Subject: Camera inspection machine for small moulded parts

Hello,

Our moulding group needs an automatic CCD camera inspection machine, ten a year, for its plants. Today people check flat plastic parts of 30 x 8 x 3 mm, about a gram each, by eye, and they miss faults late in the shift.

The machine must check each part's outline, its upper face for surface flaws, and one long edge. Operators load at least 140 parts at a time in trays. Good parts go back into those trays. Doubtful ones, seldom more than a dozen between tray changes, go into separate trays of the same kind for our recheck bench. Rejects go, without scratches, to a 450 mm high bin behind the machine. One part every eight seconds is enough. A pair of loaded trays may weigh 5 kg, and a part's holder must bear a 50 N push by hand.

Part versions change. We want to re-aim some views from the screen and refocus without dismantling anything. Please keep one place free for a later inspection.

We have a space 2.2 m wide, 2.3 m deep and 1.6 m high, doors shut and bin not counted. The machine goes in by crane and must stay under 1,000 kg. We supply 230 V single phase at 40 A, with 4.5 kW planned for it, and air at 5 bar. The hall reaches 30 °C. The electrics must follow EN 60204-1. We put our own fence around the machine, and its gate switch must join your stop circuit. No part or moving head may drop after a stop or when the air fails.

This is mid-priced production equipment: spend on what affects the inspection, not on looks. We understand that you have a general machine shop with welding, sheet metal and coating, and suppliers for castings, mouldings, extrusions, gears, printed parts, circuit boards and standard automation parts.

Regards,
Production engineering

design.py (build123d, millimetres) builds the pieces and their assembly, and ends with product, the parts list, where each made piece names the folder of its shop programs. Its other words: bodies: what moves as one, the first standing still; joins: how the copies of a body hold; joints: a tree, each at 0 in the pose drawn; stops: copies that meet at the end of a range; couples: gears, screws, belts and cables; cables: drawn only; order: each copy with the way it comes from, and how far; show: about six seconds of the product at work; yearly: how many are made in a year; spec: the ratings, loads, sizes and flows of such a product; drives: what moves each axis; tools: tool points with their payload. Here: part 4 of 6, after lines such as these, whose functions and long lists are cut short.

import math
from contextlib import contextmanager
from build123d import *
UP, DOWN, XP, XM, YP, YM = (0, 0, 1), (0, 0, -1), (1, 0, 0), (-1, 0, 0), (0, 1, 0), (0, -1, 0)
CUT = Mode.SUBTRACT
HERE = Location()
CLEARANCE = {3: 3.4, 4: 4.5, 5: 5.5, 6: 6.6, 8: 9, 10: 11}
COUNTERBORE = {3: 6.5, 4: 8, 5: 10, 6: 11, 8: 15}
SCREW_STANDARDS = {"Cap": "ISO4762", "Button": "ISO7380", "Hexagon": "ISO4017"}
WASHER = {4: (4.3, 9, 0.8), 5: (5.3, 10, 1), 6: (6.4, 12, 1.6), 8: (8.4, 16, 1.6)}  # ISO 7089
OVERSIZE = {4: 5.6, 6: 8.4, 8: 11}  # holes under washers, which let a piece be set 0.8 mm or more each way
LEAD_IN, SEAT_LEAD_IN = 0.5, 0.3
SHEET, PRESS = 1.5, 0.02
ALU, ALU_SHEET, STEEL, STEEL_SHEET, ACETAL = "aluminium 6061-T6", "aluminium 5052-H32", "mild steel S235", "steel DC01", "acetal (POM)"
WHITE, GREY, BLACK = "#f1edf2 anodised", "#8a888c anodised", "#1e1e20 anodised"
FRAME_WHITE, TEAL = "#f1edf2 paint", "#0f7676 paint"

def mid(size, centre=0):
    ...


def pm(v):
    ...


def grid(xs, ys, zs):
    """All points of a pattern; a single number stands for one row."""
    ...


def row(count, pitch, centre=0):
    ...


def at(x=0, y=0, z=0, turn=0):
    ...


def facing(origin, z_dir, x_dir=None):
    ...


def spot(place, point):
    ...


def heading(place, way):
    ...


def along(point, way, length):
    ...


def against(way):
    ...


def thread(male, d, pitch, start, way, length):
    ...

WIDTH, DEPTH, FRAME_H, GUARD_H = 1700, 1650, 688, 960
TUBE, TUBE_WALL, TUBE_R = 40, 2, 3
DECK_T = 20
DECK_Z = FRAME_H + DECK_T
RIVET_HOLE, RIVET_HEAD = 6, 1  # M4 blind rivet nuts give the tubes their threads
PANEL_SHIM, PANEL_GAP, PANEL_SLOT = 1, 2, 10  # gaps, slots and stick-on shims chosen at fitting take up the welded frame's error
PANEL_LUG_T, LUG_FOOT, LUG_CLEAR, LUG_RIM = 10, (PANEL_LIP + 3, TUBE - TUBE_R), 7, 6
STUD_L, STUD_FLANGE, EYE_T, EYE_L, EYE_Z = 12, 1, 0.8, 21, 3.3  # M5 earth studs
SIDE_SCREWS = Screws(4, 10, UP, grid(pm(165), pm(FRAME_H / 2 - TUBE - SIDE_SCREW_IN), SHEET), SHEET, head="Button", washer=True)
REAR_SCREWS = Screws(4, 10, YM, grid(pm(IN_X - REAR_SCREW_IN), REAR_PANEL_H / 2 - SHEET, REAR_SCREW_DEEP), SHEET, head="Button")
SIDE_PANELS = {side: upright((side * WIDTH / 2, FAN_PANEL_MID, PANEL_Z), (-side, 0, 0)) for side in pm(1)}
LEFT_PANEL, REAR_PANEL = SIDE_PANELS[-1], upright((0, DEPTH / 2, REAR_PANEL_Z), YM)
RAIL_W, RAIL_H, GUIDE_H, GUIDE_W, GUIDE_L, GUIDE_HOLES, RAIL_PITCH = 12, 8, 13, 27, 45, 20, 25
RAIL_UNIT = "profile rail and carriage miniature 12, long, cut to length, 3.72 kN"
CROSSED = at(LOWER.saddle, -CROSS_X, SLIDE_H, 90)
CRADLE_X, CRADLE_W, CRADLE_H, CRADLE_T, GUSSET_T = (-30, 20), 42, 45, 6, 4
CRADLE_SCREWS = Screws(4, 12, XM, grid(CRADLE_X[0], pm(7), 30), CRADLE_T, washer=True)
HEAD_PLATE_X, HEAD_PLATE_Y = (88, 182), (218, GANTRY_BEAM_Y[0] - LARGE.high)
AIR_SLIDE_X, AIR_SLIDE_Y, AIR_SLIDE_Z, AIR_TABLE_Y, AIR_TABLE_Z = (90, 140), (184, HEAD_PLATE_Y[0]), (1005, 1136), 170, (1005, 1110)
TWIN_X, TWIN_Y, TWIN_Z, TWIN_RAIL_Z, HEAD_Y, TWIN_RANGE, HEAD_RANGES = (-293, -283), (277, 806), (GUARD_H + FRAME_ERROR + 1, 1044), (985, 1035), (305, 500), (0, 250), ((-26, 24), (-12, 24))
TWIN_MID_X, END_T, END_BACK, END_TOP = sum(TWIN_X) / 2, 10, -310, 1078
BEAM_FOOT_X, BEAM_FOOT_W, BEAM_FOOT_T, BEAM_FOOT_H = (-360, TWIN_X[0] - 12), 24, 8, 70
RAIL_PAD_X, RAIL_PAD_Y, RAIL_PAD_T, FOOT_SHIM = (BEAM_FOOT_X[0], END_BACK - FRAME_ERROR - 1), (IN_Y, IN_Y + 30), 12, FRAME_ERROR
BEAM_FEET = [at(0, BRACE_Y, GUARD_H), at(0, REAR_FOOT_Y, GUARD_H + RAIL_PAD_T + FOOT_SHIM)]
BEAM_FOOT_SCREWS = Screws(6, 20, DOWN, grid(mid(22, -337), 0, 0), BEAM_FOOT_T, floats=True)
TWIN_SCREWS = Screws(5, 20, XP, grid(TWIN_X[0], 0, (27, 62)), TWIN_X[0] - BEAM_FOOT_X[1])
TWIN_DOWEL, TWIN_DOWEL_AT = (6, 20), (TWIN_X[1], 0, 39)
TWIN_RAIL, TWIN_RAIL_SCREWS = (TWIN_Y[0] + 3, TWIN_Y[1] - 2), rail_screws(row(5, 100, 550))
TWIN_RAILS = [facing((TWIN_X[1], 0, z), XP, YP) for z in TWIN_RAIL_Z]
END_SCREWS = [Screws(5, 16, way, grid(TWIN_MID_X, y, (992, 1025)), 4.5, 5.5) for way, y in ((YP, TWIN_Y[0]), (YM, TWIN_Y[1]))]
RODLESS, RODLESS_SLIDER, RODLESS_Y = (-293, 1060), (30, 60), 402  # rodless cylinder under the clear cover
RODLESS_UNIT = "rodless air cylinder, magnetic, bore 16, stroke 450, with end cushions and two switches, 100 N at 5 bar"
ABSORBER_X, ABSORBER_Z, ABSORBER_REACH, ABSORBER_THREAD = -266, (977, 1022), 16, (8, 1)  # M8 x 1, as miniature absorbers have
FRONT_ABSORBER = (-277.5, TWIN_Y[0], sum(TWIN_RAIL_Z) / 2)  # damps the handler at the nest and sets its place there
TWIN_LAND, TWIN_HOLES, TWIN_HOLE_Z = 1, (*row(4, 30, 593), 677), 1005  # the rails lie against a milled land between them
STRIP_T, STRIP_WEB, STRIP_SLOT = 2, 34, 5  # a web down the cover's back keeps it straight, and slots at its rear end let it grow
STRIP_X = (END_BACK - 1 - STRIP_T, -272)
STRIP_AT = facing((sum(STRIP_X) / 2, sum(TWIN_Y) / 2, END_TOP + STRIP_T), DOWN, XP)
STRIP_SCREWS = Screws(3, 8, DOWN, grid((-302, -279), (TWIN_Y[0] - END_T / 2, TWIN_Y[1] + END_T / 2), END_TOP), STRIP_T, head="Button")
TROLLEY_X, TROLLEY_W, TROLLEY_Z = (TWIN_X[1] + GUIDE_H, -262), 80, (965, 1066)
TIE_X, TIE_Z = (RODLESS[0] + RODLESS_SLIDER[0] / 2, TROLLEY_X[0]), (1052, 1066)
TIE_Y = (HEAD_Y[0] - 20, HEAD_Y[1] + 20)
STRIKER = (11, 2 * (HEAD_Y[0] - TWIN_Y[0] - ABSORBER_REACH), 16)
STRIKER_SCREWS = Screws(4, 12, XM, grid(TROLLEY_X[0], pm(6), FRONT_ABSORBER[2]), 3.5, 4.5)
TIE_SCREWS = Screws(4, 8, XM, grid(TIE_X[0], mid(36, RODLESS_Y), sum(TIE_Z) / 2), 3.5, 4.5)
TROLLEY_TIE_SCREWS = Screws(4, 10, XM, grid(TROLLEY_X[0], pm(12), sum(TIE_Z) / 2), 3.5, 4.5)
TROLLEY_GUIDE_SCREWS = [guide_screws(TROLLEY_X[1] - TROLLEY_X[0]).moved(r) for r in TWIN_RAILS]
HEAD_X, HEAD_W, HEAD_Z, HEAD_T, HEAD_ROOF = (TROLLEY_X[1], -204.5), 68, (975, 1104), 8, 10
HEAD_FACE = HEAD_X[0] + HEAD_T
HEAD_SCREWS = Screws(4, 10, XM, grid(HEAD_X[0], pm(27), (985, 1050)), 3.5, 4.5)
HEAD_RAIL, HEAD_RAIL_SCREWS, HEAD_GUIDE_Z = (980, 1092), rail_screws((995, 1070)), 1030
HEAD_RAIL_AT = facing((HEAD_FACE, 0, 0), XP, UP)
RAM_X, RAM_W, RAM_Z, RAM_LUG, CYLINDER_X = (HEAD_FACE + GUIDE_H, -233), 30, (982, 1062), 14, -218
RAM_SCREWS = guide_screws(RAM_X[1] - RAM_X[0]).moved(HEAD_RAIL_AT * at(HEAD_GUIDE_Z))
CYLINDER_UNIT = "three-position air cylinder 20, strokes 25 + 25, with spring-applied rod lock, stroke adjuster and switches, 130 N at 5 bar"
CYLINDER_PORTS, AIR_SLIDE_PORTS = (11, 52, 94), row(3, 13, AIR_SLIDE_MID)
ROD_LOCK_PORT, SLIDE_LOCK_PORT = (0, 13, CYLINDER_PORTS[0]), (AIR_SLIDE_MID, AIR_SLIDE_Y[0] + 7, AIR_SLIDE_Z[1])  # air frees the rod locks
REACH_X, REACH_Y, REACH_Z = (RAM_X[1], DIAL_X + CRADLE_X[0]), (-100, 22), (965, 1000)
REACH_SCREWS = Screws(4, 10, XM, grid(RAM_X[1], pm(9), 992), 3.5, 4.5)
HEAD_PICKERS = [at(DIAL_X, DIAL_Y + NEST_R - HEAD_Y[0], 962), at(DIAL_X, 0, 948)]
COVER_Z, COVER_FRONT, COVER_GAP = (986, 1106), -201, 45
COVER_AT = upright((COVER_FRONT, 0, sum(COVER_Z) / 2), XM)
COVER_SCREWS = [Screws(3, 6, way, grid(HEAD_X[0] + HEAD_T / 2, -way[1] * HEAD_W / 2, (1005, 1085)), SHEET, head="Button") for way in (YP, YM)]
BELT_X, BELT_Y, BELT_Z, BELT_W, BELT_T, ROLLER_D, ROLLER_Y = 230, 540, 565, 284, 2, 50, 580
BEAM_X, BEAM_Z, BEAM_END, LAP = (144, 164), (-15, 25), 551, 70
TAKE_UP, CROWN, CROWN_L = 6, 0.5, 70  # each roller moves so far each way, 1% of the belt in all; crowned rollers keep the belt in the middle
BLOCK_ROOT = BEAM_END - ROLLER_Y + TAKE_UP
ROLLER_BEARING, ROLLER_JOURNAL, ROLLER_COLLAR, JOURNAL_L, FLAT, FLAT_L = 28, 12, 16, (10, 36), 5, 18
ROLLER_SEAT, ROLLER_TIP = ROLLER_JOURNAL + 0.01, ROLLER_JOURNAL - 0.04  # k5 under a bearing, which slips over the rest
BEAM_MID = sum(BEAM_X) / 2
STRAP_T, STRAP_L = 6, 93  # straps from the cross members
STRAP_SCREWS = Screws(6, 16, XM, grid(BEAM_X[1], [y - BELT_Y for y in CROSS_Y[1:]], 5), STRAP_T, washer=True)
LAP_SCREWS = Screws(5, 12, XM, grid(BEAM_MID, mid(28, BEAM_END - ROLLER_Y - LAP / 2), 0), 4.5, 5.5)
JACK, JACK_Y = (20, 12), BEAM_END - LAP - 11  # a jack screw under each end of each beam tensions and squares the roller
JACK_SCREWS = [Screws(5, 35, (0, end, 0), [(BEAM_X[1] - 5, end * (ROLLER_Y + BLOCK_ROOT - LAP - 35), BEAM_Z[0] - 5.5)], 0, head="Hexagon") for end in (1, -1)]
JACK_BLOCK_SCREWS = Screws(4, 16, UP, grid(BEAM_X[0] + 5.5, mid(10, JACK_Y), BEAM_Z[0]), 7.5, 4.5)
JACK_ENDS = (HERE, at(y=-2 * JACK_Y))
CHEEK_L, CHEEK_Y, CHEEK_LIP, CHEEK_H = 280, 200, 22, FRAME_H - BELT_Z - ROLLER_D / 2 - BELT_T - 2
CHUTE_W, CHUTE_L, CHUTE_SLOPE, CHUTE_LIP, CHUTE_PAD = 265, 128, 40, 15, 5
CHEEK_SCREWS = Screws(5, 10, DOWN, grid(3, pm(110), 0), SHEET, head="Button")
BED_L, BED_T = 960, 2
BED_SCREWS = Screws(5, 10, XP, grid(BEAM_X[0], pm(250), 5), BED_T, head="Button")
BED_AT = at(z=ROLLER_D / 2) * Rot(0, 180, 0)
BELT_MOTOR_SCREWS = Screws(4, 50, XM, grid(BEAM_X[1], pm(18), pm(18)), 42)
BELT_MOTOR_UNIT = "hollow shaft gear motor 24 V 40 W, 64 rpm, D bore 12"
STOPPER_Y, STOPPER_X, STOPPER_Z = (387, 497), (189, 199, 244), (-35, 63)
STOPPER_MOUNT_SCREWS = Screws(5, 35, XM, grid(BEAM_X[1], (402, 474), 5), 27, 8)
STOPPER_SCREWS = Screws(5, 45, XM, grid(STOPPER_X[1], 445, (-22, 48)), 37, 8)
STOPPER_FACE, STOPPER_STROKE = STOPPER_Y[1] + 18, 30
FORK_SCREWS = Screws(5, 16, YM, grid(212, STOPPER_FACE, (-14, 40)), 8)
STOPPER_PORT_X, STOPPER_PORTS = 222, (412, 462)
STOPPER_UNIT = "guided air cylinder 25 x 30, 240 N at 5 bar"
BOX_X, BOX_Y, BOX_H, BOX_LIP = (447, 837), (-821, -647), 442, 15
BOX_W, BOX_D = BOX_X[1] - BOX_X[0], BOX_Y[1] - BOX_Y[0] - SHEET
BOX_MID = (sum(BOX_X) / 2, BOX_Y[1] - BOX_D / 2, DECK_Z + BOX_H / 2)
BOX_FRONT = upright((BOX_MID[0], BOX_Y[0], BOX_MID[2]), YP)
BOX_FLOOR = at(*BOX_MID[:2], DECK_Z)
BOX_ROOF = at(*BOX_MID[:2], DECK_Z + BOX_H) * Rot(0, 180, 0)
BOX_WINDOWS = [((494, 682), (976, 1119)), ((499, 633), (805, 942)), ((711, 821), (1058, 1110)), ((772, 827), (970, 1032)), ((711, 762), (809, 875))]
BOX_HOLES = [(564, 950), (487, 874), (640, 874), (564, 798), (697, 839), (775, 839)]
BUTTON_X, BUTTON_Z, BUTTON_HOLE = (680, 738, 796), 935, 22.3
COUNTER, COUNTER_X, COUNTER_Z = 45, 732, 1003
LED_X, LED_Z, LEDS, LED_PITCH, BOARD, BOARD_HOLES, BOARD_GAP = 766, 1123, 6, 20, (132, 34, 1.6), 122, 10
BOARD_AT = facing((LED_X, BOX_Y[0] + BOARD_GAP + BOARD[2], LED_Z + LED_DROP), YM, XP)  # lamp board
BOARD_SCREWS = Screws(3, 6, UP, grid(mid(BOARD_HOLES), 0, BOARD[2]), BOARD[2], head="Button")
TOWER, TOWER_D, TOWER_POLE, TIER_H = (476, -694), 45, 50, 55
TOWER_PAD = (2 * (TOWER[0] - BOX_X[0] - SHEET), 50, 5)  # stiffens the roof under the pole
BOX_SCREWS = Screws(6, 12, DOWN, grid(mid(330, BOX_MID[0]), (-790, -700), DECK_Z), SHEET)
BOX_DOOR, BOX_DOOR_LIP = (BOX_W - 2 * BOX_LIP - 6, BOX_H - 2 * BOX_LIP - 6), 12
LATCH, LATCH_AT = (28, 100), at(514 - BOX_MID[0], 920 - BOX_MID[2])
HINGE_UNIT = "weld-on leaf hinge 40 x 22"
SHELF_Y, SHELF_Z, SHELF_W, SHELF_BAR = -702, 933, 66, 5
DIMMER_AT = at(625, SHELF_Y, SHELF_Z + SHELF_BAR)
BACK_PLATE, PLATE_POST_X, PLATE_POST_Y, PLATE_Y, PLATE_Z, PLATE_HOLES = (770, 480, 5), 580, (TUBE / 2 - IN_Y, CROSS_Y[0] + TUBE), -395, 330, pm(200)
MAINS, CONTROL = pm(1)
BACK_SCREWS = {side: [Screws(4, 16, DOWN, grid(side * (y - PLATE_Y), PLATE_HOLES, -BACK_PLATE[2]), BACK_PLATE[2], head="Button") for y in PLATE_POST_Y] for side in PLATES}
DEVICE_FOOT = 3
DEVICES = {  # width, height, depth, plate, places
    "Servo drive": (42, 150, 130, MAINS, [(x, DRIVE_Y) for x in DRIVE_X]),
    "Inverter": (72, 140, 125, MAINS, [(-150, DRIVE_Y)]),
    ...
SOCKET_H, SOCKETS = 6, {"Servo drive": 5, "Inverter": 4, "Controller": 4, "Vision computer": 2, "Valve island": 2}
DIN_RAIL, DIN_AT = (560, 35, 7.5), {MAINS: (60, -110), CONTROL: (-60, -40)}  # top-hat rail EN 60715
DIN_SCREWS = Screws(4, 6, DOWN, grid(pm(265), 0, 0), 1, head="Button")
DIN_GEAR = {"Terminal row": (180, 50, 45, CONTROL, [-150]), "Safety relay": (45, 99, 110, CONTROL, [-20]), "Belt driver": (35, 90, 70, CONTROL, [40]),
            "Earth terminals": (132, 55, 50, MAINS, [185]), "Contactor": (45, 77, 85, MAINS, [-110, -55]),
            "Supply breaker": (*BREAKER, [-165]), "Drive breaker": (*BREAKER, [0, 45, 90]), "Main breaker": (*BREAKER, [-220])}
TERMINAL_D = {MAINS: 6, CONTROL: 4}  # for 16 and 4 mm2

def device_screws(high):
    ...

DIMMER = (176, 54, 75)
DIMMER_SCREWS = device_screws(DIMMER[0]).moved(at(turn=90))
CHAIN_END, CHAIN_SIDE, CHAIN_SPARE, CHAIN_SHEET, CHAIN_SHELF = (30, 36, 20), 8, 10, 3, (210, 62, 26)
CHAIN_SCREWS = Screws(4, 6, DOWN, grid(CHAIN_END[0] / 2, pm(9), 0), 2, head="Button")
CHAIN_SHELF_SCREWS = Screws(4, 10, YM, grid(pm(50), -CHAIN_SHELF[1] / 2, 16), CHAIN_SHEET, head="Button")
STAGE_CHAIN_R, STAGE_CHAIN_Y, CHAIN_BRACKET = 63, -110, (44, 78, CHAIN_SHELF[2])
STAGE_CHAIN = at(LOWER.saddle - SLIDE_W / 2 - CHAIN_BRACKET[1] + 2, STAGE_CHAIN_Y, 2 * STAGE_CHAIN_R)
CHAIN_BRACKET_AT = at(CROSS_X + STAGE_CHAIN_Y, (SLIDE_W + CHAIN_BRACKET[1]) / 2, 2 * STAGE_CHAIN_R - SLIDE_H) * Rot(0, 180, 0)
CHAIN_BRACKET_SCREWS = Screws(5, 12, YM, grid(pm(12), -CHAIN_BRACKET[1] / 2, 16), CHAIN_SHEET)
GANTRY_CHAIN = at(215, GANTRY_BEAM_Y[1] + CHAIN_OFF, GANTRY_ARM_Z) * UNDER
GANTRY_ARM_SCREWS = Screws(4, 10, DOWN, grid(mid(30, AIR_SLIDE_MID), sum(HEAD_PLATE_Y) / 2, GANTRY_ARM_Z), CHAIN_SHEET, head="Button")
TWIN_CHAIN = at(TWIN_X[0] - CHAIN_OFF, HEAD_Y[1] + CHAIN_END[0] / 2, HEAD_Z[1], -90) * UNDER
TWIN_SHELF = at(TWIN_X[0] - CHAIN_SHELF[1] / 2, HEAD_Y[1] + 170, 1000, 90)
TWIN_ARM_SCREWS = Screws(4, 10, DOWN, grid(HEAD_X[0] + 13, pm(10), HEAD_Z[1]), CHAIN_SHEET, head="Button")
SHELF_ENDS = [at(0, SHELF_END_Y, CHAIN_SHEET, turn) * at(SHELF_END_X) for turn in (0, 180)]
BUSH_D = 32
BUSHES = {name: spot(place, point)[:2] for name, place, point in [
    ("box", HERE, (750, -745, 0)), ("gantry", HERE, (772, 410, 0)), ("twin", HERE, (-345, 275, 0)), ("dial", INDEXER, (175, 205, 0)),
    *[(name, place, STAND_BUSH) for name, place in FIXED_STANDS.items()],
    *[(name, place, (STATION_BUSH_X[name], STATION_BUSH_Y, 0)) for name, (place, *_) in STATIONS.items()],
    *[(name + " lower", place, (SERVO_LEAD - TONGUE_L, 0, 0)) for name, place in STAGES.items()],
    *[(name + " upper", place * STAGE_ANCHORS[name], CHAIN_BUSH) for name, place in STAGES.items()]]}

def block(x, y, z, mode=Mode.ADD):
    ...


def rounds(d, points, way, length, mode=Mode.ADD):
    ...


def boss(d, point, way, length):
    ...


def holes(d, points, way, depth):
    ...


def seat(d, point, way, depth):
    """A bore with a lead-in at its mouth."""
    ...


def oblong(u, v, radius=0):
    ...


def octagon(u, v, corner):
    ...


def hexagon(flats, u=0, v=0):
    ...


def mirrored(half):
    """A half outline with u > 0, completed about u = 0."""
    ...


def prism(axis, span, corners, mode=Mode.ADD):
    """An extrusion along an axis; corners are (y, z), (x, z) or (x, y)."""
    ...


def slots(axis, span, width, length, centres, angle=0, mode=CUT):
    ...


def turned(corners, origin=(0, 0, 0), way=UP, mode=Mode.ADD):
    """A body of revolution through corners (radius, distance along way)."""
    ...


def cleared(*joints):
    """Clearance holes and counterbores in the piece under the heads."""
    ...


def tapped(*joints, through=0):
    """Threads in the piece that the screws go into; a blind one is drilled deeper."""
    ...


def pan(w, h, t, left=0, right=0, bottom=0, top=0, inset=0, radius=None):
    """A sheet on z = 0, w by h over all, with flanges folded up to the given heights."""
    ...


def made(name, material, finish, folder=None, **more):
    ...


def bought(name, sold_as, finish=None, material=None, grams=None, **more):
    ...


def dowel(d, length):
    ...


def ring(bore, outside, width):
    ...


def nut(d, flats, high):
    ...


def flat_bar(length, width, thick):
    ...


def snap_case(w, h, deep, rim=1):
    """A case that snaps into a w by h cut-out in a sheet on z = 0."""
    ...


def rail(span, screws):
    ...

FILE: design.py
@made("Beam foot", ALU, GREY)
def make_beam_foot():
    (toe, back), face = BEAM_FOOT_X, TWIN_X[0]
    with BuildPart() as part:
        prism("Y", mid(BEAM_FOOT_W), [(toe, 0), (face, 0), (face, BEAM_FOOT_H), (back, BEAM_FOOT_H), (back, BEAM_FOOT_T, 5.5), (toe, BEAM_FOOT_T)])
        cleared(BEAM_FOOT_SCREWS, TWIN_SCREWS)
        holes(TWIN_DOWEL[0], [TWIN_DOWEL_AT], XM, TWIN_X[1] - back)
    return part.part


@made("Foot shim", STEEL_SHEET, "zinc steel")
def make_foot_shim():
    with BuildPart() as part:  # cut from the sheet, 0.5 to 6, that levels the beam
        block(RAIL_PAD_X, mid(BEAM_FOOT_W), (-FOOT_SHIM, 0))
        holes(CLEARANCE[6], BEAM_FOOT_SCREWS.points, DOWN, FOOT_SHIM)
    return part.part


@bought("Beam dowel", "ISO2338 6x20")
def make_beam_dowel():
    return dowel(*TWIN_DOWEL)


@made("Twin beam", ALU, "#7c7480 anodised")
def make_twin_beam():
    land = TWIN_X[1] + TWIN_LAND
    with BuildPart() as part:
        block(TWIN_X, TWIN_Y, TWIN_Z)
        block((TWIN_X[1], land), TWIN_Y, (TWIN_RAIL_Z[0] + RAIL_W / 2, TWIN_RAIL_Z[1] - RAIL_W / 2))
        tapped(*[TWIN_RAIL_SCREWS.moved(r) for r in TWIN_RAILS], through=TWIN_X[1] - TWIN_X[0])
        tapped(CHAIN_SHELF_SCREWS.moved(TWIN_SHELF), through=land - TWIN_X[0])
        holes(CLEARANCE[5], grid(land, TWIN_HOLES, TWIN_HOLE_Z), XM, land - TWIN_X[0])
        tapped(*END_SCREWS)
        tapped(*[TWIN_SCREWS.moved(foot) for foot in BEAM_FEET], through=land - TWIN_X[0])
        holes(TWIN_DOWEL[0] - PRESS, [spot(foot, along(TWIN_DOWEL_AT, XP, TWIN_LAND)) for foot in BEAM_FEET], XM, land - TWIN_X[0])
    return part.part


@bought("Twin rail", RAIL_UNIT, "#1c7a1c paint", "bearing steel", 340)
def make_twin_rail():
    return rail(TWIN_RAIL, TWIN_RAIL_SCREWS)


@bought("Head rail", RAIL_UNIT, "ground steel", "bearing steel", 75)
def make_head_rail():
    return rail(HEAD_RAIL, HEAD_RAIL_SCREWS)


def end_plate(end, right):
    y = (TWIN_Y[0] - END_T, TWIN_Y[0]) if end == 0 else (TWIN_Y[1], TWIN_Y[1] + END_T)
    prism("Y", y, octagon((END_BACK, right), (TWIN_Z[0], END_TOP), 1.5))
    holes(10.5, [(RODLESS[0], y[0], RODLESS[1])], YP, END_T)
    cleared(END_SCREWS[end])
    tapped(STRIP_SCREWS.only(*STRIP_SCREWS.points[end::2]))


@made("Front end plate", ALU, GREY)
def make_front_end_plate():
    with BuildPart() as part:
        end_plate(0, TROLLEY_X[0] - 1)
        holes(ABSORBER_THREAD[0], [FRONT_ABSORBER], YM, END_T)
    return part.part


@made("Rear end plate", ALU, GREY)
def make_rear_end_plate():
    with BuildPart() as part:
        end_plate(1, ABSORBER_X + 8)
        holes(ABSORBER_THREAD[0], grid(ABSORBER_X, TWIN_Y[1], ABSORBER_Z), YP, END_T)
    return part.part


@made("Striker", "steel C45", "blackened steel")
def make_striker():
    with BuildPart() as part:
        block((TROLLEY_X[0] - STRIKER[0], TROLLEY_X[0]), mid(STRIKER[1]), mid(STRIKER[2], FRONT_ABSORBER[2]))
        tapped(STRIKER_SCREWS, through=STRIKER[0])
    return part.part


@bought("Shock absorber", "miniature shock absorber M8 x 1, stroke 6, 3 J, with built-in stop and lock nut", "#c9c21e paint", "steel", 17, threads=[thread(True, *ABSORBER_THREAD, (0, 0, -8), UP, 28)])
def make_shock_absorber():
    with BuildPart() as part:  # pushed in, as the handler meets it at the end of its run
        turned([(0, -ABSORBER_REACH), (3, -ABSORBER_REACH), (3, -8), (4, -8), (4, 24), (3, 26), (0, 26)])
        prism("Z", (END_T, END_T + 4), hexagon(11))
    return part.part


RODLESS_THREADS = [thread(True, 10, 1, (RODLESS[0], y, RODLESS[1]), way, END_T + 7) for y, way in zip(TWIN_Y, (YM, YP))]


@bought("Rodless cylinder", RODLESS_UNIT, "stainless steel", "stainless steel", 330, threads=RODLESS_THREADS)
def make_rodless_cylinder():
    with BuildPart() as part:
        boss(18, (RODLESS[0], TWIN_Y[0], RODLESS[1]), YP, TWIN_Y[1] - TWIN_Y[0])
        boss(10, (RODLESS[0], TWIN_Y[0] - END_T - 7, RODLESS[1]), YP, TWIN_Y[1] - TWIN_Y[0] + 2 * END_T + 14)
    return part.part


@bought("Rodless slider", RODLESS_UNIT, "aluminium", "aluminium", 130, threads=TIE_SCREWS.threads(5.5))
def make_rodless_slider():
    with BuildPart() as part:
        prism("Y", mid(RODLESS_SLIDER[1], RODLESS_Y), octagon(*[mid(RODLESS_SLIDER[0], v) for v in RODLESS], 7))
        holes(18.1, [(RODLESS[0], TWIN_Y[0], RODLESS[1])], YP, TWIN_Y[1] - TWIN_Y[0])
        holes(4, TIE_SCREWS.points, XM, 5.5)
    return part.part


@bought("Cylinder nut", "ISO4035 M10x1")
def make_cylinder_nut():
    return nut(10, 16, 5)


@made("Beam cover", "acrylic", "clear")
def make_beam_cover():
    screws = STRIP_SCREWS.seen_from(STRIP_AT)
    with BuildPart() as part:
        pan(STRIP_X[1] - STRIP_X[0], TWIN_Y[1] - TWIN_Y[0] + 2 * END_T, STRIP_T, STRIP_WEB)
        cleared(screws.only(*screws.points[::2]))
        slots("Z", (0, STRIP_T), screws.hole, STRIP_SLOT, [p[:2] for p in screws.points[1::2]], 90)
    return part.part


@made("Tie bar", ALU, GREY)
def make_tie_bar():
    with BuildPart() as part:
        block(TIE_X, TIE_Y, TIE_Z)
        cleared(TIE_SCREWS)
        tapped(*[TROLLEY_TIE_SCREWS.moved(at(y=y)) for y in HEAD_Y], through=TIE_X[1] - TIE_X[0])
    return part.part


@made("Trolley plate", ALU, "#168c94 anodised")
def make_trolley_plate():
    with BuildPart() as part:
        block(TROLLEY_X, mid(TROLLEY_W), TROLLEY_Z)
        cleared(TROLLEY_TIE_SCREWS, STRIKER_SCREWS, *TROLLEY_GUIDE_SCREWS)
        tapped(HEAD_SCREWS, through=TROLLEY_X[1] - TROLLEY_X[0])
    return part.part


@made("Head body", ALU, GREY)
def make_head_body():
    (back, front), (low, top) = HEAD_X, HEAD_Z
    with BuildPart() as part:
        prism("Y", mid(HEAD_W), [(back, low), (HEAD_FACE, low), (HEAD_FACE, top - HEAD_ROOF), (front, top - HEAD_ROOF), (front, top), (back, top)])
        holes(20, [(CYLINDER_X, 0, top)], DOWN, HEAD_ROOF)  # M20 for the cylinder's nose
        cleared(HEAD_SCREWS)
        tapped(HEAD_RAIL_SCREWS.moved(HEAD_RAIL_AT), through=HEAD_T)
        tapped(*COVER_SCREWS)
        tapped(TWIN_ARM_SCREWS, through=HEAD_ROOF)
    return part.part


@made("Head ram", ALU, GREY)
def make_head_ram():
    (back, face), (low, top) = RAM_X, RAM_Z
    with BuildPart() as part:
        prism("Y", mid(RAM_W), [(back, low), (face, low), (face, top - RAM_LUG), (CYLINDER_X + 8, top - RAM_LUG), (CYLINDER_X + 8, top), (back, top)])
        holes(6, [(CYLINDER_X, 0, top)], DOWN, RAM_LUG)  # M6 for the rod
        cleared(RAM_SCREWS)
        tapped(REACH_SCREWS, through=face - back)
    return part.part


@bought("Head cylinder", CYLINDER_UNIT, "#3c3c42 paint", "stainless steel", 190, threads=[thread(True, 20, 1.5, (0, 0, 0), DOWN, HEAD_ROOF)])
def make_head_cylinder():
    with BuildPart() as part:
        turned([(4.03, -HEAD_ROOF), (10, -HEAD_ROOF), (10, 0), (14, 0), (14, 22), (11, 22), (11, 82), (14, 82), (14, 106), (12.5, 108), (4.03, 108), (4.03, 82), (10, 82), (10, 22), (4.03, 22)])
        for z in (34, 68):  # switches on their bands
            boss(24, (0, 0, z), UP, 6)
            holes(20, [(0, 0, z)], UP, 6)
            block((-5, 5), (-19, -11), (z - 7, z + 13))
        rounds(9, grid(-10.5, 0, CYLINDER_PORTS), XM, 14.5)  # speed valves
        boss(8, ROD_LOCK_PORT, YP, 9)
    return part.part


@bought("Head cylinder rod", CYLINDER_UNIT, "#55555c paint", "steel", 130, threads=[thread(True, 6, 1, (0, 0, RAM_Z[1] - HEAD_Z[1]), DOWN, 12)])
def make_head_cylinder_rod():
    end = RAM_Z[1] - HEAD_Z[1]
    with BuildPart() as part:  # the second head's adjuster is screwed 14 further down
        turned([(0, end - 12), (3, end - 12), (3, end), (4, end), (4, 48), (9.95, 48), (9.95, 58), (4, 58), (4, 134), (8, 134), (8, 178), (6, 180), (6, 186), (3, 194), (0, 194)])
    return part.part


@made("Head arm", ALU, "#7c7480 anodised")
def make_head_arm():
    with BuildPart() as part:
        block(REACH_X, REACH_Y, REACH_Z)
        cleared(REACH_SCREWS)
        tapped(*[CRADLE_SCREWS.moved(p) for p in HEAD_PICKERS], through=REACH_X[1] - REACH_X[0])
    return part.part


@made("Pale head cover", ALU_SHEET, "#a3968e anodised", "head_cover")
@made("Head cover", ALU_SHEET, "#8c623e anodised")
def make_head_cover():
    deep, low = COVER_FRONT - HEAD_X[0], (COVER_Z[0] - COVER_Z[1]) / 2
    with BuildPart() as part:
        pan(HEAD_W + 2 * SHEET, -2 * low, SHEET, deep, deep, top=deep)
        block(mid(COVER_GAP), (-low - 2 * SHEET, -low), (0, deep), CUT)  # leaves a lip on each side of the cylinder
        block(mid(CRADLE_W + 4), (low, low + 18), (0, SHEET), CUT)  # room for the cradle
        block((0, HEAD_W), (low, low + 40), (COVER_FRONT - REACH_X[1] - 2, COVER_FRONT - REACH_X[0] + 2), CUT)  # and for the arm
        cleared(*[s.seen_from(COVER_AT) for s in COVER_SCREWS])
    return part.part


@bought("Chain end", "end bracket with strain relief comb for an energy chain 15 x 30", "#a9a9ad plastic", "PA6", 8)
def make_chain_end():
    length, wide, high = CHAIN_END
    with BuildPart() as part:
        block((0, length), mid(wide), (0, high))
        block((0, length), mid(wide - 6), (CHAIN_SCREWS.grip, high), CUT)
        for y in row(3, 9):
            block((length - 5, length), mid(3, y), (0, CHAIN_SCREWS.grip), CUT)  # comb for the cable ties
        cleared(CHAIN_SCREWS)
    return part.part


@made("Chain shelf", ALU_SHEET, WHITE)
def make_chain_shelf():
    with BuildPart() as part:
        pan(*CHAIN_SHELF[:2], CHAIN_SHEET, bottom=CHAIN_SHELF[2])
        cleared(CHAIN_SHELF_SCREWS)
        tapped(*[CHAIN_SCREWS.moved(end) for end in SHELF_ENDS], through=CHAIN_SHEET)
    return part.part


@made("Chain bracket", ALU_SHEET, WHITE)
def make_chain_bracket():
    with BuildPart() as part:
        pan(*CHAIN_BRACKET[:2], CHAIN_SHEET, bottom=CHAIN_BRACKET[2])
        cleared(CHAIN_BRACKET_SCREWS)
        tapped(CHAIN_SCREWS.moved(STAGE_CHAIN).seen_from(CROSSED * CHAIN_BRACKET_AT), through=CHAIN_SHEET)
    return part.part


def chain_arm(corners, screws, end):
    z = screws.points[0][2]
    with BuildPart() as part:
        prism("Z", (z, z + CHAIN_SHEET), corners)
        cleared(screws)
        tapped(CHAIN_SCREWS.moved(end), through=CHAIN_SHEET)
    return part.part


@made("Gantry chain arm", ALU_SHEET, WHITE)
def make_gantry_chain_arm():
    x, y, _ = GANTRY_CHAIN.position
    near, far, left, right = y - CHAIN_END[1] / 2, y + CHAIN_END[1] / 2, *AIR_SLIDE_X
    return chain_arm([(left, HEAD_PLATE_Y[0] + 0.5), (right, HEAD_PLATE_Y[0] + 0.5), (x + CHAIN_END[0], near), (x + CHAIN_END[0], far), (x, far), (left, HEAD_PLATE_Y[1] + 10)], GANTRY_ARM_SCREWS, GANTRY_CHAIN)


@made("Twin chain arm", ALU_SHEET, WHITE)
def make_twin_chain_arm():
    end = at(y=-HEAD_Y[1]) * TWIN_CHAIN
    return chain_arm(oblong((end.position.X - CHAIN_END[1] / 2, HEAD_X[0] + 20), mid(CHAIN_END[1]), 3), TWIN_ARM_SCREWS, end)


@made("Belt strap", STEEL, FRAME_WHITE)
def make_belt_strap():
    with BuildPart() as part:
        block(mid(STRAP_T), mid(TUBE), (-STRAP_L, 0))
        holes(OVERSIZE[6], [(-STRAP_T / 2, 0, BELT_Z + 5 - FRAME_H + TUBE)], XP, STRAP_T)
    return part.part


@made("Belt beam", ALU, "#c9c9cc anodised")
def make_belt_beam():
    with BuildPart() as part:
        block(BEAM_X, pm(BEAM_END), BEAM_Z)
        for z in (-5, 15):  # slots of the profile
            block((BEAM_X[1] - 3, BEAM_X[1]), pm(BEAM_END), mid(6, z), CUT)
        for side in pm(1):
            block((BEAM_MID, BEAM_X[1]), (side * (BEAM_END - LAP), side * BEAM_END), BEAM_Z, CUT)
            holes(5, [(x, side * (y + ROLLER_Y), z) for x, y, z in LAP_SCREWS.points], XM, BEAM_MID - BEAM_X[0])
            holes(5, [(x, side * y, z) for x, y, z in STOPPER_MOUNT_SCREWS.points], XM, BEAM_X[1] - BEAM_X[0])
        tapped(STRAP_SCREWS, BED_SCREWS, through=BEAM_X[1] - BEAM_X[0])
        tapped(*[JACK_BLOCK_SCREWS.moved(end) for end in JACK_ENDS])
    return part.part


@made("Roller block", ALU, "#cdd3e6 anodised")
def make_roller_block():
    root, z = BLOCK_ROOT, pm(ROLLER_D / 2)
    with BuildPart() as part:
        block(BEAM_X, (root, ROLLER_D / 2), z)
        block((BEAM_MID, BEAM_X[1]), (root - LAP, root), z)
        seat(ROLLER_BEARING - PRESS, (BEAM_X[0], 0, 0), XP, 8.5)  # seat of a 6001 bearing, with room for the frame's error of width
        holes(22, [(BEAM_X[0], 0, 0)], XP, BEAM_X[1] - BEAM_X[0])
        centres = [p[1:] for p in LAP_SCREWS.points]
        slots("X", (BEAM_MID, BEAM_X[1]), CLEARANCE[5], CLEARANCE[5] + 2 * TAKE_UP, centres)  # tensions the belt
        slots("X", (BEAM_MID + LAP_SCREWS.grip, BEAM_X[1]), COUNTERBORE[5], COUNTERBORE[5] + 2 * TAKE_UP, centres)
        tapped(BELT_MOTOR_SCREWS)
        for side in pm(1):
            holes(3.4, grid(BEAM_X[1] - 5, (-52, -33), side * ROLLER_D / 2), (0, 0, -side), 5)  # spare holes in its edges
    return part.part


@made("Jack block", ALU, WHITE)
def make_jack_block():
    x, _, z = JACK_SCREWS[0].points[0]
    with BuildPart() as part:
        block(BEAM_X, mid(JACK[0], JACK_Y), (BEAM_Z[0] - JACK[1], BEAM_Z[0]))
        cleared(JACK_BLOCK_SCREWS)
        tapped(JACK_SCREWS[0].only((x, JACK_Y - JACK[0] / 2, z)), through=JACK[0])
    return part.part


@made("Chute cheek", STEEL_SHEET, FRAME_WHITE)
def make_chute_cheek():
    with BuildPart() as part:
        pan(CHEEK_LIP, CHEEK_L, SHEET, CHEEK_H)
        cleared(CHEEK_SCREWS)
    return part.part


@made("Chute", STEEL_SHEET, FRAME_WHITE)
def make_chute():
    with BuildPart() as part:
        pan(CHUTE_W, CHUTE_L, SHEET, CHUTE_LIP, CHUTE_LIP, inset=20)
    return part.part


@bought("Chute pad", "self-adhesive foam pad 258 x 128 x 5, faced with PTFE film", "#9fd49c plastic", "foam", 20)
def make_chute_pad():
    return flat_bar(CHUTE_W - 7, CHUTE_L, CHUTE_PAD)


@bought("Roller bearing outer", "BEARING 6001")
def make_roller_bearing_outer():
    return ring(17.2, ROLLER_BEARING, 8)


@bought("Roller bearing inner", "BEARING 6001")
def make_roller_bearing_inner():
    return ring(12, 17.1, 8)


def roller_end(length):
    """Corners (radius, z) from the axis at a journal's end to the drum."""
    r, tip, journal, face, shoulder = ROLLER_D / 2, ROLLER_TIP / 2, ROLLER_SEAT / 2, BELT_W / 2, BEAM_X[0]
    end = shoulder + length
    return [(0, end), (tip - LEAD_IN, end), (tip, end - LEAD_IN), (tip, shoulder + 9), (journal, shoulder + 8), (journal, shoulder), (ROLLER_COLLAR / 2, shoulder), (ROLLER_COLLAR / 2, face), (r - CROWN - 1, face), (r - CROWN, face - 1), (r, face - CROWN_L)]


@made("Belt roller", ALU, "#8f8fd0 anodised")
def make_belt_roller():
    with BuildPart() as part:
        turned([*[(r, -z) for r, z in roller_end(JOURNAL_L[0])], *roller_end(JOURNAL_L[1])[::-1]])
        end = BEAM_X[0] + JOURNAL_L[1]
        block((FLAT, ROLLER_JOURNAL), mid(ROLLER_JOURNAL), (end - FLAT_L, end), CUT)  # for the motor's D bore
    return part.part


@made("Belt bed", STEEL_SHEET, "zinc steel")
def make_belt_bed():
    with BuildPart() as part:
        pan(2 * BEAM_X[0], BED_L, BED_T, 32, 32)
        cleared(*[BED_SCREWS.moved(side).seen_from(BED_AT) for side in (HERE, at(turn=180))])
    return part.part


@bought("Belt", "endless PU conveyor belt 280 x 2470 x 2, fitted at 0.3% stretch", "#9fd49c plastic", "rubber PU", 1500)
def make_belt():
    with BuildPart() as part:
        slots("X", mid(BELT_W - 4), ROLLER_D + 2 * BELT_T, 2 * ROLLER_Y + ROLLER_D + 2 * BELT_T, [(0, 0)], mode=Mode.ADD)
        slots("X", mid(BELT_W), ROLLER_D, 2 * ROLLER_Y + ROLLER_D, [(0, 0)])
    return part.part


@bought("Belt motor", BELT_MOTOR_UNIT, "#444446 paint", "aluminium", 1300)
def make_belt_motor():
    face = BEAM_X[1]
    with BuildPart() as part:
        prism("X", (face, face + BELT_MOTOR_SCREWS.grip), oblong(mid(52), (-26, 60), 4))
        boss(46, (face + BELT_MOTOR_SCREWS.grip, 0, 48), XP, 95)
        turned([(0, 0), (10.03, 0), (10.03, 22), (14, 22), (14, 32), (0, 32)], (face, 0, 0), XP, CUT)
        cleared(BELT_MOTOR_SCREWS)
    return part.part


@bought("Belt motor output", BELT_MOTOR_UNIT, "ground steel", "steel", 70)
def make_belt_motor_output():
    with BuildPart() as part:
        turned([(6, 1), (10, 1), (10, 22.05), (13.5, 22.05), (13.5, 31.95), (0, 31.95), (0, 18), (6, 18)], (BEAM_X[1], 0, 0), XP)
        block((BEAM_X[1] + 1, BEAM_X[1] + 18), mid(8), (FLAT + 0.02, 7))
    return part.part


@made("Stopper mount", ALU, "#e070c0 anodised")
def make_stopper_mount():
    with BuildPart() as part:
        block((BEAM_X[1], STOPPER_X[0]), STOPPER_Y, (-8, 18))
        block(STOPPER_X[:2], STOPPER_Y, STOPPER_Z)
        cleared(STOPPER_MOUNT_SCREWS)
        tapped(STOPPER_SCREWS, through=STOPPER_X[1] - STOPPER_X[0])
    return part.part


STOPPER_RODS = grid(sum(STOPPER_X[1:]) / 2, STOPPER_Y[0] + 10, (-8, 36))


@bought("Stopper cylinder", STOPPER_UNIT, "#f1edf2 paint", "aluminium", 900)
def make_stopper_cylinder():
    with BuildPart() as part:
        block(STOPPER_X[1:], (STOPPER_Y[0] + 4, STOPPER_Y[1]), (STOPPER_Z[0] + 2, STOPPER_Z[1] - 2))
        block((STOPPER_X[2] - 3, STOPPER_X[2]), STOPPER_Y, mid(4, 14), CUT)  # switch groove
        holes(12.06, STOPPER_RODS, YP, 110)
        holes(9, grid(STOPPER_PORT_X, STOPPER_PORTS, STOPPER_Z[1] - 2), DOWN, 6)  # ports
        cleared(STOPPER_SCREWS)
    return part.part


@bought("Stopper plate", STOPPER_UNIT, "#f1edf2 paint", "steel", 420, threads=FORK_SCREWS.threads(10))
def make_stopper_plate():
    with BuildPart() as part:
        block((STOPPER_X[1] + 3, STOPPER_X[2] - 3), (STOPPER_FACE - 10, STOPPER_FACE), (STOPPER_Z[0] + 4, STOPPER_Z[1] - 4))
        rounds(12, STOPPER_RODS, YP, STOPPER_FACE - STOPPER_Y[0] - 15)
        holes(5, FORK_SCREWS.points, YM, 10)
        holes(5, grid(STOPPER_X[2] - 3, STOPPER_FACE - 5, (STOPPER_Z[0] + 14, STOPPER_Z[1] - 14)), XM, 6)  # in its edge
    return part.part


@made("Stopper fork", ALU, "#8a88d0 anodised")
def make_stopper_fork():
    y, z, blade = STOPPER_FACE, (-30, 56), (228, 240)
    with BuildPart() as part:
        block((204, blade[1]), (y, y + 8), z)
        block(blade, (y, y + 78), z)
        for v in (y + 22, y + 54):
            slots("X", blade, 12, 60, [(v, z[1])], 90)
        cleared(FORK_SCREWS)
    return part.part


BOX_GREEN, BOX_TOP = "#5c7674 paint", "#9fd3d2 paint"


def on_front(x, z):
    return BOX_MID[0] - x, z - BOX_MID[2], 0

@made("Box front", STEEL_SHEET, BOX_GREEN)
def make_box_front():
    with BuildPart() as part:
        block(mid(BOX_W), mid(BOX_H), (0, SHEET))
        for xs, zs in [*BOX_WINDOWS, (mid(COUNTER, COUNTER_X), mid(COUNTER, COUNTER_Z))]:
            block(*zip(*(on_front(x, z)[:2] for x, z in zip(xs, zs))), (0, SHEET), CUT)
        holes(BUTTON_HOLE, [on_front(x, BUTTON_Z) for x in BUTTON_X], UP, SHEET)
        holes(5.2, [on_front(x, LED_Z) for x in row(LEDS, LED_PITCH, LED_X)], UP, SHEET)
        holes(4.5, [on_front(*p) for p in BOX_HOLES], UP, SHEET)
        holes(4.2, [(x, y, 0) for x, y, _ in BOARD_SCREWS.moved(BOARD_AT).seen_from(BOX_FRONT).points], UP, SHEET)
    return part.part


@made("Box floor", STEEL_SHEET, BOX_TOP)
def make_box_floor():
    with BuildPart() as part:
        pan(BOX_W, BOX_D, SHEET, top=BOX_LIP, inset=3.5)
        cleared(BOX_SCREWS.seen_from(BOX_FLOOR))
        holes(BUSH_D + 8, [spot(BOX_FLOOR.inverse(), (*BUSHES["box"], DECK_Z))], UP, SHEET)
    return part.part


@made("Box roof", STEEL_SHEET, BOX_TOP)
def make_box_roof():
    with BuildPart() as part:
        pan(BOX_W, BOX_D, SHEET, top=BOX_LIP, inset=3.5)
        holes(18.5, [spot(BOX_ROOF.inverse(), (*TOWER, DECK_Z + BOX_H))], UP, SHEET)
    return part.part


@made("Box wall", STEEL_SHEET, "#4e5a66 paint")
def make_box_wall():
    with BuildPart() as part:
        pan(BOX_H - 2 * SHEET, BOX_D, SHEET, top=BOX_LIP, inset=BOX_LIP - SHEET + 0.3)
        holes(3.4, [*grid(pm(46), (-64, 38), 0), (183, 38, 0)], UP, SHEET)
    return part.part


@made("Box shelf", STEEL, FRAME_WHITE)
def make_box_shelf():
    with BuildPart() as part:
        block(mid(BOX_W - 2 * SHEET), mid(SHELF_W), (0, SHELF_BAR))
        tapped(DIMMER_SCREWS.moved(at(DIMMER_AT.position.X - BOX_MID[0], 0, SHELF_BAR)), through=SHELF_BAR)
    return part.part


@made("Box rail", STEEL, FRAME_WHITE)
def make_box_rail():
    return flat_bar(140, 25, 5)


@made("Tower pad", STEEL, FRAME_WHITE)
def make_tower_pad():
    with BuildPart() as part:
        block(mid(TOWER_PAD[0]), mid(TOWER_PAD[1]), (0, TOWER_PAD[2]))
        holes(19, [(0, 0, 0)], UP, TOWER_PAD[2])
    return part.part


@made("Box door", STEEL_SHEET, "#5d5535 paint")
def make_box_door():
    with BuildPart() as part:
        pan(*BOX_DOOR, SHEET, *[BOX_DOOR_LIP] * 4)
        block(mid(LATCH[0], LATCH_AT.position.X), mid(LATCH[1], LATCH_AT.position.Y), (0, SHEET), CUT)
    return part.part


@bought("Box latch", "flush snap-in door handle 28 x 100", "#6d6478 plastic", "PA6", 40)
def make_box_latch():
    with BuildPart() as part:
        snap_case(*LATCH, 18, 3)
        block(mid(LATCH[0] - 6), mid(LATCH[1] - 8), (-3, 15), CUT)
        block(mid(LATCH[0] - 10), (-LATCH[1] / 2 + 3, 22), (-3, 0))  # handle
        block(mid(LATCH[0] - 10), (26, LATCH[1] / 2 - 3), (-3, 0))
    return part.part


def hinge_leaf(side, knuckles):
    with BuildPart() as part:
        block((side * 3.2, side * 11), (-3, -1.5), mid(40))
        for span in knuckles:
            boss(6, (0, 0, span[0]), UP, span[1] - span[0])
            block((0, side * 4), (-3, -1.5), span)
        if side > 0:
            boss(3, (0, 0, -20), UP, 40)
        else:
            holes(3.08, [(0, 0, -20)], UP, 40)
    return part.part


@bought("Hinge fixed leaf", HINGE_UNIT, "#4e5a66 paint", "steel", 8)
def make_hinge_fixed_leaf():
    return hinge_leaf(1, [(-20, -8), (8, 20)])


@bought("Hinge moving leaf", HINGE_UNIT, "#4e5a66 paint", "steel", 6)
def make_hinge_moving_leaf():
    return hinge_leaf(-1, [pm(7.95)])


BUTTON_THREAD = [thread(True, 22, 1.5, (0, 0, 0), UP, 14)]


def push_button(head):
    with BuildPart() as part:
        turned([(0, 14), (11, 14), (11, 0), (14.5, 0), *head])
    return part.part


@bought("Stop button", "emergency stop button 22 mm, 40 mm head, twist release", "#b40a0a plastic", "PA6", 30, threads=BUTTON_THREAD)
def make_stop_button():
    return push_button([(14.5, -8), (9, -8), (9, -18), (20, -18), (20, -28, 5), (0, -30)])


@bought("Halt button", "push button 22 mm, momentary, red", "#b40a0a plastic", "PA6", 18, threads=BUTTON_THREAD)
@bought("Start button", "push button 22 mm, momentary, green", "#14a018 plastic", "PA6", 18, threads=BUTTON_THREAD)
def make_start_button():
    return push_button([(14.5, -12), (12, -12), (12, -15, 1.5), (0, -15)])


@bought("Contact block", "ring nut with two contact blocks for a 22 mm button, 24 V 6 A", "black plastic", "PA6", 30, threads=[thread(False, 22, 1.5, (0, 0, 0), UP, 14)])
def make_contact_block():
    with BuildPart() as part:
        boss(29, (0, 0, 0), UP, 15)
        block(mid(29), mid(36), (15, 45))
        holes(22, [(0, 0, 0)], UP, 14)
    return part.part


@bought("Counter", "panel counter 48 x 48, 24 V 2 W", "#6e3a38 plastic", "PC", 110)
def make_counter():
    with BuildPart() as part:
        snap_case(COUNTER, COUNTER, 70, 8)
        block(mid(COUNTER - 3), mid(COUNTER - 3), (-4, 68), CUT)
    return part.part


TOWER_UNIT = "LED tower lamp 45 mm, three tiers, 24 V 3 W, pole M18"


@bought("Tower pole", TOWER_UNIT, "aluminium", "aluminium", 40, threads=[thread(True, 18, 1.5, (0, 0, 0), DOWN, 14)])
def make_tower_pole():
    with BuildPart() as part:
        turned([(6, -14), (9, -14), (9, 0), (10.5, 0), (10.5, TOWER_POLE), (6, TOWER_POLE)])
    return part.part


@bought("Tower nut", "thin nut M18 x 1.5", "zinc steel", "steel", 8, threads=[thread(False, 18, 1.5, (0, 0, 0), UP, 5)])
def make_tower_nut():
    return nut(18, 24, 5)


@bought("Yellow tier", TOWER_UNIT, "#9a9408 plastic", "PC", 50)
@bought("Green tier", TOWER_UNIT, "#0c6c14 plastic", "PC", 50)
def make_green_tier():
    r = TOWER_D / 2
    with BuildPart() as part:
        turned([(0, 0), (r - 1, 0), (r, 1), (r, TIER_H - 3), (r - 1, TIER_H - 3), (r - 1, TIER_H), (0, TIER_H)])
    return part.part


@bought("Red tier", TOWER_UNIT, "#b40a0a plastic", "PC", 55)
def make_red_tier():
    with BuildPart() as part:
        turned([(0, 0), (TOWER_D / 2, 0), (TOWER_D / 2, TIER_H, 7), (13, TIER_H), (13, TIER_H + 3), (0, TIER_H + 3)])
    return part.part


@made("Lamp board", "FR4", "green")
def make_lamp_board():
    with BuildPart() as part:
        block(mid(BOARD[0]), mid(BOARD[1]), (0, BOARD[2]))
        holes(3.2, BOARD_SCREWS.points, DOWN, BOARD[2])
    return part.part


@bought("Board standoff", "STANDOFF M3x10")
def make_board_standoff():
    with BuildPart() as part:
        boss(4.2, (0, 0, 0), UP, 10)
        holes(3, [(0, 0, 0)], UP, 10)
    return part.part


@bought("Cable bush", "snap-in cable sleeve for a 32 hole in 20 mm plate", "#d6d6d6 plastic", "PA6", 4)
def make_cable_bush():
    r, barb, end = BUSH_D / 2, -DECK_T - 0.3, -DECK_T - 4
    with BuildPart() as part:
        turned([(r - 1.5, end), (r - 0.6, end), (r + 0.7, barb), (r - 0.3, barb), (r - 0.3, 0), (r + 2, 0), (r + 2, 1.2), (r - 1.5, 1.2)])
        with Locations((0, 0, end)), PolarLocations(r, 6):
            Box(6, 3, 18, align=(Align.CENTER, Align.CENTER, Align.MIN), mode=CUT)  # slits let the barbs give
    return part.part


def gear_plate(side):
    with BuildPart() as part:
        block(mid(BACK_PLATE[0]), mid(BACK_PLATE[1]), (-BACK_PLATE[2], 0))
        cleared(*BACK_SCREWS[side])
        tapped(DIN_SCREWS.moved(at(*DIN_AT[side])), *[device_screws(h).moved(at(*p)) for _, h, _, plate, places in DEVICES.values() if plate == side for p in places], through=BACK_PLATE[2])
    return part.part


@made("Back plate", ALU_SHEET, "aluminium")
def make_back_plate():
    return gear_plate(MAINS)


@made("Control plate", ALU_SHEET, "aluminium")
def make_control_plate():
    return gear_plate(CONTROL)


def socket_rows(name):
    count = SOCKETS.get(name, 3)
    return row(count, DEVICES[name][1] / (count + 0.5))


def earth_screw(w, h, deep):
    return w / 2 - 5, 8 - h / 2, deep + SOCKET_H


def device(w, h, deep, sockets, earthed=False):
    """A case with mounting ears, cooling slots and a row of sockets."""
    with BuildPart() as part:
        block(mid(w), mid(h), (0, deep))
        block(mid(min(w, 30)), mid(h + 26), (0, DEVICE_FOOT))
        for y in sockets:
            block(mid(w * 0.5), mid(h / 9, y), (deep, deep + SOCKET_H))
        for z in row(3, deep / 5, deep / 2):
            for side in pm(1):
                block(mid(w - 12), mid(2, side * h / 2), mid(3, z), CUT)
        if earthed:
            boss(8, earth_screw(w, h, deep), DOWN, SOCKET_H)
        cleared(device_screws(h))
    return part.part


@bought("Servo drive", "AC servo drive 230 V 400 W, 2.8 A, peak 8.4 A, EtherCAT, safe torque off, earth screw", "#e6e6e2 plastic", "PC-ABS", 900)
def make_servo_drive():
    return device(*DEVICES["Servo drive"][:3], socket_rows("Servo drive"), earthed=True)


@bought("Inverter", "frequency inverter 230 V 0.4 kW, 5.4 A, with brake output, safe torque off and earth screw", "#33363a plastic", "PC-ABS", 1000)
def make_inverter():
    return device(*DEVICES["Inverter"][:3], socket_rows("Inverter"), earthed=True)


@bought("Vision computer", "fanless vision computer, six PoE ports, 24 V 90 W", "#2a2c30 paint", "aluminium", 3200)
def make_vision_computer():
    return device(*DEVICES["Vision computer"][:3], socket_rows("Vision computer"))


@bought("Controller", "motion PLC, EtherCAT, 64 inputs and 32 outputs, 24 V 15 W", "#c8c8c4 plastic", "PC-ABS", 900)
def make_controller():
    return device(*DEVICES["Controller"][:3], socket_rows("Controller"))


@bought("Power supply", "enclosed power supply 24 V 350 W, 14.6 A", "aluminium", "aluminium", 800)
def make_power_supply():
    return device(*DEVICES["Power supply"][:3], socket_rows("Power supply"), earthed=True)


@bought("Mains filter", "mains filter 230 V 40 A", "zinc steel", "steel", 800)
def make_mains_filter():
    return device(*DEVICES["Mains filter"][:3], socket_rows("Mains filter"), earthed=True)


@bought("Valve island", "valve island, nine valves and five vacuum ejectors with switches and holding check valves, 24 V 8 W", "#d0d2d6 plastic", "aluminium", 1400)
def make_valve_island():
    return device(*DEVICES["Valve island"][:3], socket_rows("Valve island"))


@bought("Air unit", "filter regulator with dump valve, 5 bar, 24 V 2 W", "#d0d2d6 plastic", "aluminium", 600)
def make_air_unit():
    return device(*DEVICES["Air unit"][:3], socket_rows("Air unit"))


@bought("Light controller", "LED light controller, twelve channels, 24 V 60 W", "white plastic", "aluminium", 700)
def make_light_controller():
    return device(DIMMER[1], DIMMER[0], DIMMER[2], row(3, 50))


@bought("Din rail", "top-hat rail 35 x 7.5, 560 long", "zinc steel", "steel", 190)
def make_din_rail():
    half, high = DIN_RAIL[1] / 2, DIN_RAIL[2]
    with BuildPart() as part:
        prism("X", mid(DIN_RAIL[0]), mirrored([(13.5, 0), (13.5, high - 1), (half, high - 1), (half, high), (12.5, high), (12.5, 1)]))
        cleared(DIN_SCREWS)
    return part.part


def din_terminals(w, h, deep):
    return grid(row(max(int(w // 11), 1), 11), pm(h * 3 / 8), deep * 0.7)


def din_device(w, h, deep, side, *_):
    half, high = DIN_RAIL[1] / 2 + 0.05, DIN_RAIL[2]
    with BuildPart() as part:
        prism("X", mid(w), mirrored([(h / 2, 3), (h / 2, deep * 0.7), (h / 4, deep * 0.7), (h / 4, deep)]))
        prism("X", mid(w), mirrored([(half - 2, 3), (half - 2, high - 1.05), (half, high - 1.05), (half, high)]), CUT)
        holes(TERMINAL_D[side], din_terminals(w, h, deep), DOWN, 6)
    return part.part


@bought("Terminal row", "rail clip terminal blocks 4 mm2, 24 V, fused", "#9a9c9e plastic", "PA6 V0", 320)
def make_terminal_row():
    return din_device(*DIN_GEAR["Terminal row"])


@bought("Earth terminals", "rail clip earth terminal blocks 16 mm2, twelve", "#7ab82a plastic", "PA6 V0", 520)
def make_earth_terminals():
    return din_device(*DIN_GEAR["Earth terminals"])


@bought("Safety relay", "rail clip safety relay, two channels, instant and delayed contacts, 24 V", "#e2c410 plastic", "PA6 V0", 180)
def make_safety_relay():
    return din_device(*DIN_GEAR["Safety relay"])


@bought("Belt driver", "rail clip DC motor controller 24 V 5 A, peak 10 A, with soft start, current limit, overload trip and fault output", "#33363a plastic", "PA6 V0", 110)
def make_belt_driver():
    return din_device(*DIN_GEAR["Belt driver"])


@bought("Contactor", "rail clip contactor 230 V 40 A, coil 24 V", "#d8d8d4 plastic", "PA6 V0", 370)
def make_contactor():
    return din_device(*DIN_GEAR["Contactor"])


@bought("Supply breaker", "rail clip circuit breaker, two poles, 230 V 6 A", "white plastic", "PA6 V0", 220)
@bought("Drive breaker", "rail clip circuit breaker, two poles, 230 V C 16 A", "white plastic", "PA6 V0", 220)
@bought("Main breaker", "rail clip circuit breaker with 300 mA type B residual current trip, two poles, 230 V C 40 A", "white plastic", "PA6 V0", 240)
def make_breaker():
    return din_device(*DIN_GEAR["Main breaker"])


# The assembly is listed once, in the order in which it goes together.
PLACES, BODIES = {}, {"frame": []}
JOINS, JOINTS, STOPS, COUPLES, DRIVES, TOOLS, CABLES, ORDER = [], [], [], [], [], [], [], []
STEPS = [ORDER]
APPROACH = 120


def join(kind, piece, *others):
    JOINS.extend([piece, other, kind] for other in others)


class Bench:
    """A sub-assembly: its own coordinates, and the body that it moves with."""

    def __init__(self, place=HERE, body="frame"):
        self.place, self.body = place, body

    def on(self, place=HERE, body=None):
        return Bench(self.place * place, body or self.body)

    def also(self, name, where=HERE, body=None):
        """A copy that goes in with the last step."""
        PLACES.setdefault(name, []).append(self.place * where)
        copy = f"{name}-{len(PLACES[name])}"
        BODIES.setdefault(body or self.body, []).append(copy)
        STEPS[-1][-1]["put"].append(copy)
        return copy

    def step(self, way, travel=None, then=(), **how):
        """A piece leaves its place along way, and then by further straight moves."""
        move = {"from": heading(self.place, way), "travel": travel or APPROACH} if way else {}
        if then:
            move = {"path": [heading(self.place, v) for v in (along((0, 0, 0), way, travel), *then)]}
        STEPS[-1].append({"put": [], **move, **how})

    def put(self, name, where=HERE, way=UP, travel=None, body=None, **how):
        self.step(way, travel, **how)
        return self.also(name, where, body)

    def screw(self, *joints, then=()):
        for s in joints:
            bought(s.name, f"{SCREW_STANDARDS[s.head]} M{s.d}x{s.length}")
            seats = [facing(along(p, s.way, -s.grip), against(s.way)) for p in s.points]
            if s.washer:
                self.washers(s.d, seats, against(s.way), then, s.floats)
            self.step(against(s.way), s.length + s.sunk + 2, then)
            copies = [self.also(s.name, place * at(z=s.washer)) for place in seats]
        return copies

    def washers(self, d, seats, way, then=(), large=False):
        if not large:
            bought(f"Washer M{d}", f"ISO7089 M{d}")
        self.step(way, 3 * d, then)
        for place in seats:
            self.also(f"{'Large washer' if large else 'Washer'} M{d}", place)

    @contextmanager
    def aside(self, name, way=UP, travel=None, **how):
        """What is put inside is built on the bench and goes in as one."""
        STEPS.append([])
        yield self
        ORDER.append({"group": name, "steps": STEPS.pop()})
        self.step(way, travel, **how)
        STEPS[-1][-1]["put"].append("@" + name)

    def joint(self, name, kind, point, way, span=None, **more):
        """Gives the bench of the body that this joint moves."""
        JOINTS.append({"name": name, "type": kind, "on": self.body, "moves": name, "at": spot(self.place, point), "axis": heading(self.place, way), **({"range": list(span)} if span else {}), **more})
        return Bench(self.place, name)

    def holds(self, first, second):
        next(j for j in JOINTS if j["name"] == self.body)["holds_by"] = [first, second]

    def drive(self, fixed, moving, rated, peak, speed, **more):
        DRIVES.append({"joint": self.body, "by": [fixed, moving], "rated": rated, "peak": peak, "speed": speed, **more})

    def follows(self, driver, ratio, own, other):
        COUPLES.append({"follows": self.body, "drive": driver.body, "ratio": ratio, "between": [own, other], "unit": True})

    def tool(self, copy, point, payload):
        TOOLS.append({"on": copy, "at": spot(self.place, point), "payload_kg": payload})

    def corners(self, *points):
        """Corners of a cable that move with this body."""
        return [(self.body, spot(self.place, p)) for p in points]


def stops(b, ends, piece, others):
    STOPS.extend({"joint": b.body, "at": end, "between": [piece, other]} for end, other in zip(ends, others))


def placed(name, piece):
    return [place * piece for place in PLACES[name]]


WORLD = Bench()


MEMBERS, EARTHS = {}, []


def fit_earth_stud(b, place, host):
    """The stud is masked when its piece is coated."""
    b = b.on(place)
    join("weld", host, b.put("Earth stud", travel=15))
    b.put("Earth ring terminal", at(z=STUD_FLANGE), travel=15)
    b.washers(5, [at(z=STUD_FLANGE + EYE_T)], UP)
    b.put("Earth nut", at(z=STUD_FLANGE + EYE_T + WASHER[5][2]), travel=15)
    EARTHS.append(b)


def fit_rivet_nuts(b, joints, hosts, shimmed=False):
    """A shim is stuck on the nut's head, so that it stays there while the panel is off."""
    for s, host in zip(joints, hosts):
        b.step(against(s.way), 15)
        nuts = [b.also("Rivet nut", facing(along(p, s.way, PANEL_SHIM * shimmed + RIVET_HEAD), against(s.way))) for p in s.points]
        for nut in nuts:
            join("crimp", nut, host)
        if shimmed:
            b.step(against(s.way), 15)
            for nut, p in zip(nuts, s.points):
                join("glue", b.also("Panel shim", facing(p, s.way)), nut)


def fit_plate_posts(side, rails, cross):
    posts = MEMBERS["plate", side] = [WORLD.put("Plate post", facing((side * PLATE_POST_X, y, FRAME_H / 2), (side, 0, 0), UP), travel=FRAME_H) for y in PLATE_POST_Y]
    join("weld", posts[0], *rails)
    join("weld", posts[1], cross)
    return posts


def fit_panel_lugs():
    for side, place in SIDE_PANELS.items():
        for x, y, _ in SIDE_SCREWS.points:
            join("weld", WORLD.on(place).put("Panel lug", facing((x, y, 0), XM if y > 0 else XP, UP), DOWN), MEMBERS["side", side][y > 0])
    for x, y, _ in REAR_SCREWS.points:
        join("weld", WORLD.on(REAR_PANEL).put("Rear lug", facing((x, y - PANEL_LUG_T / 2, 0), YP if x > 0 else YM, UP), DOWN), MEMBERS["rear post"][1 if x > 0 else -1])
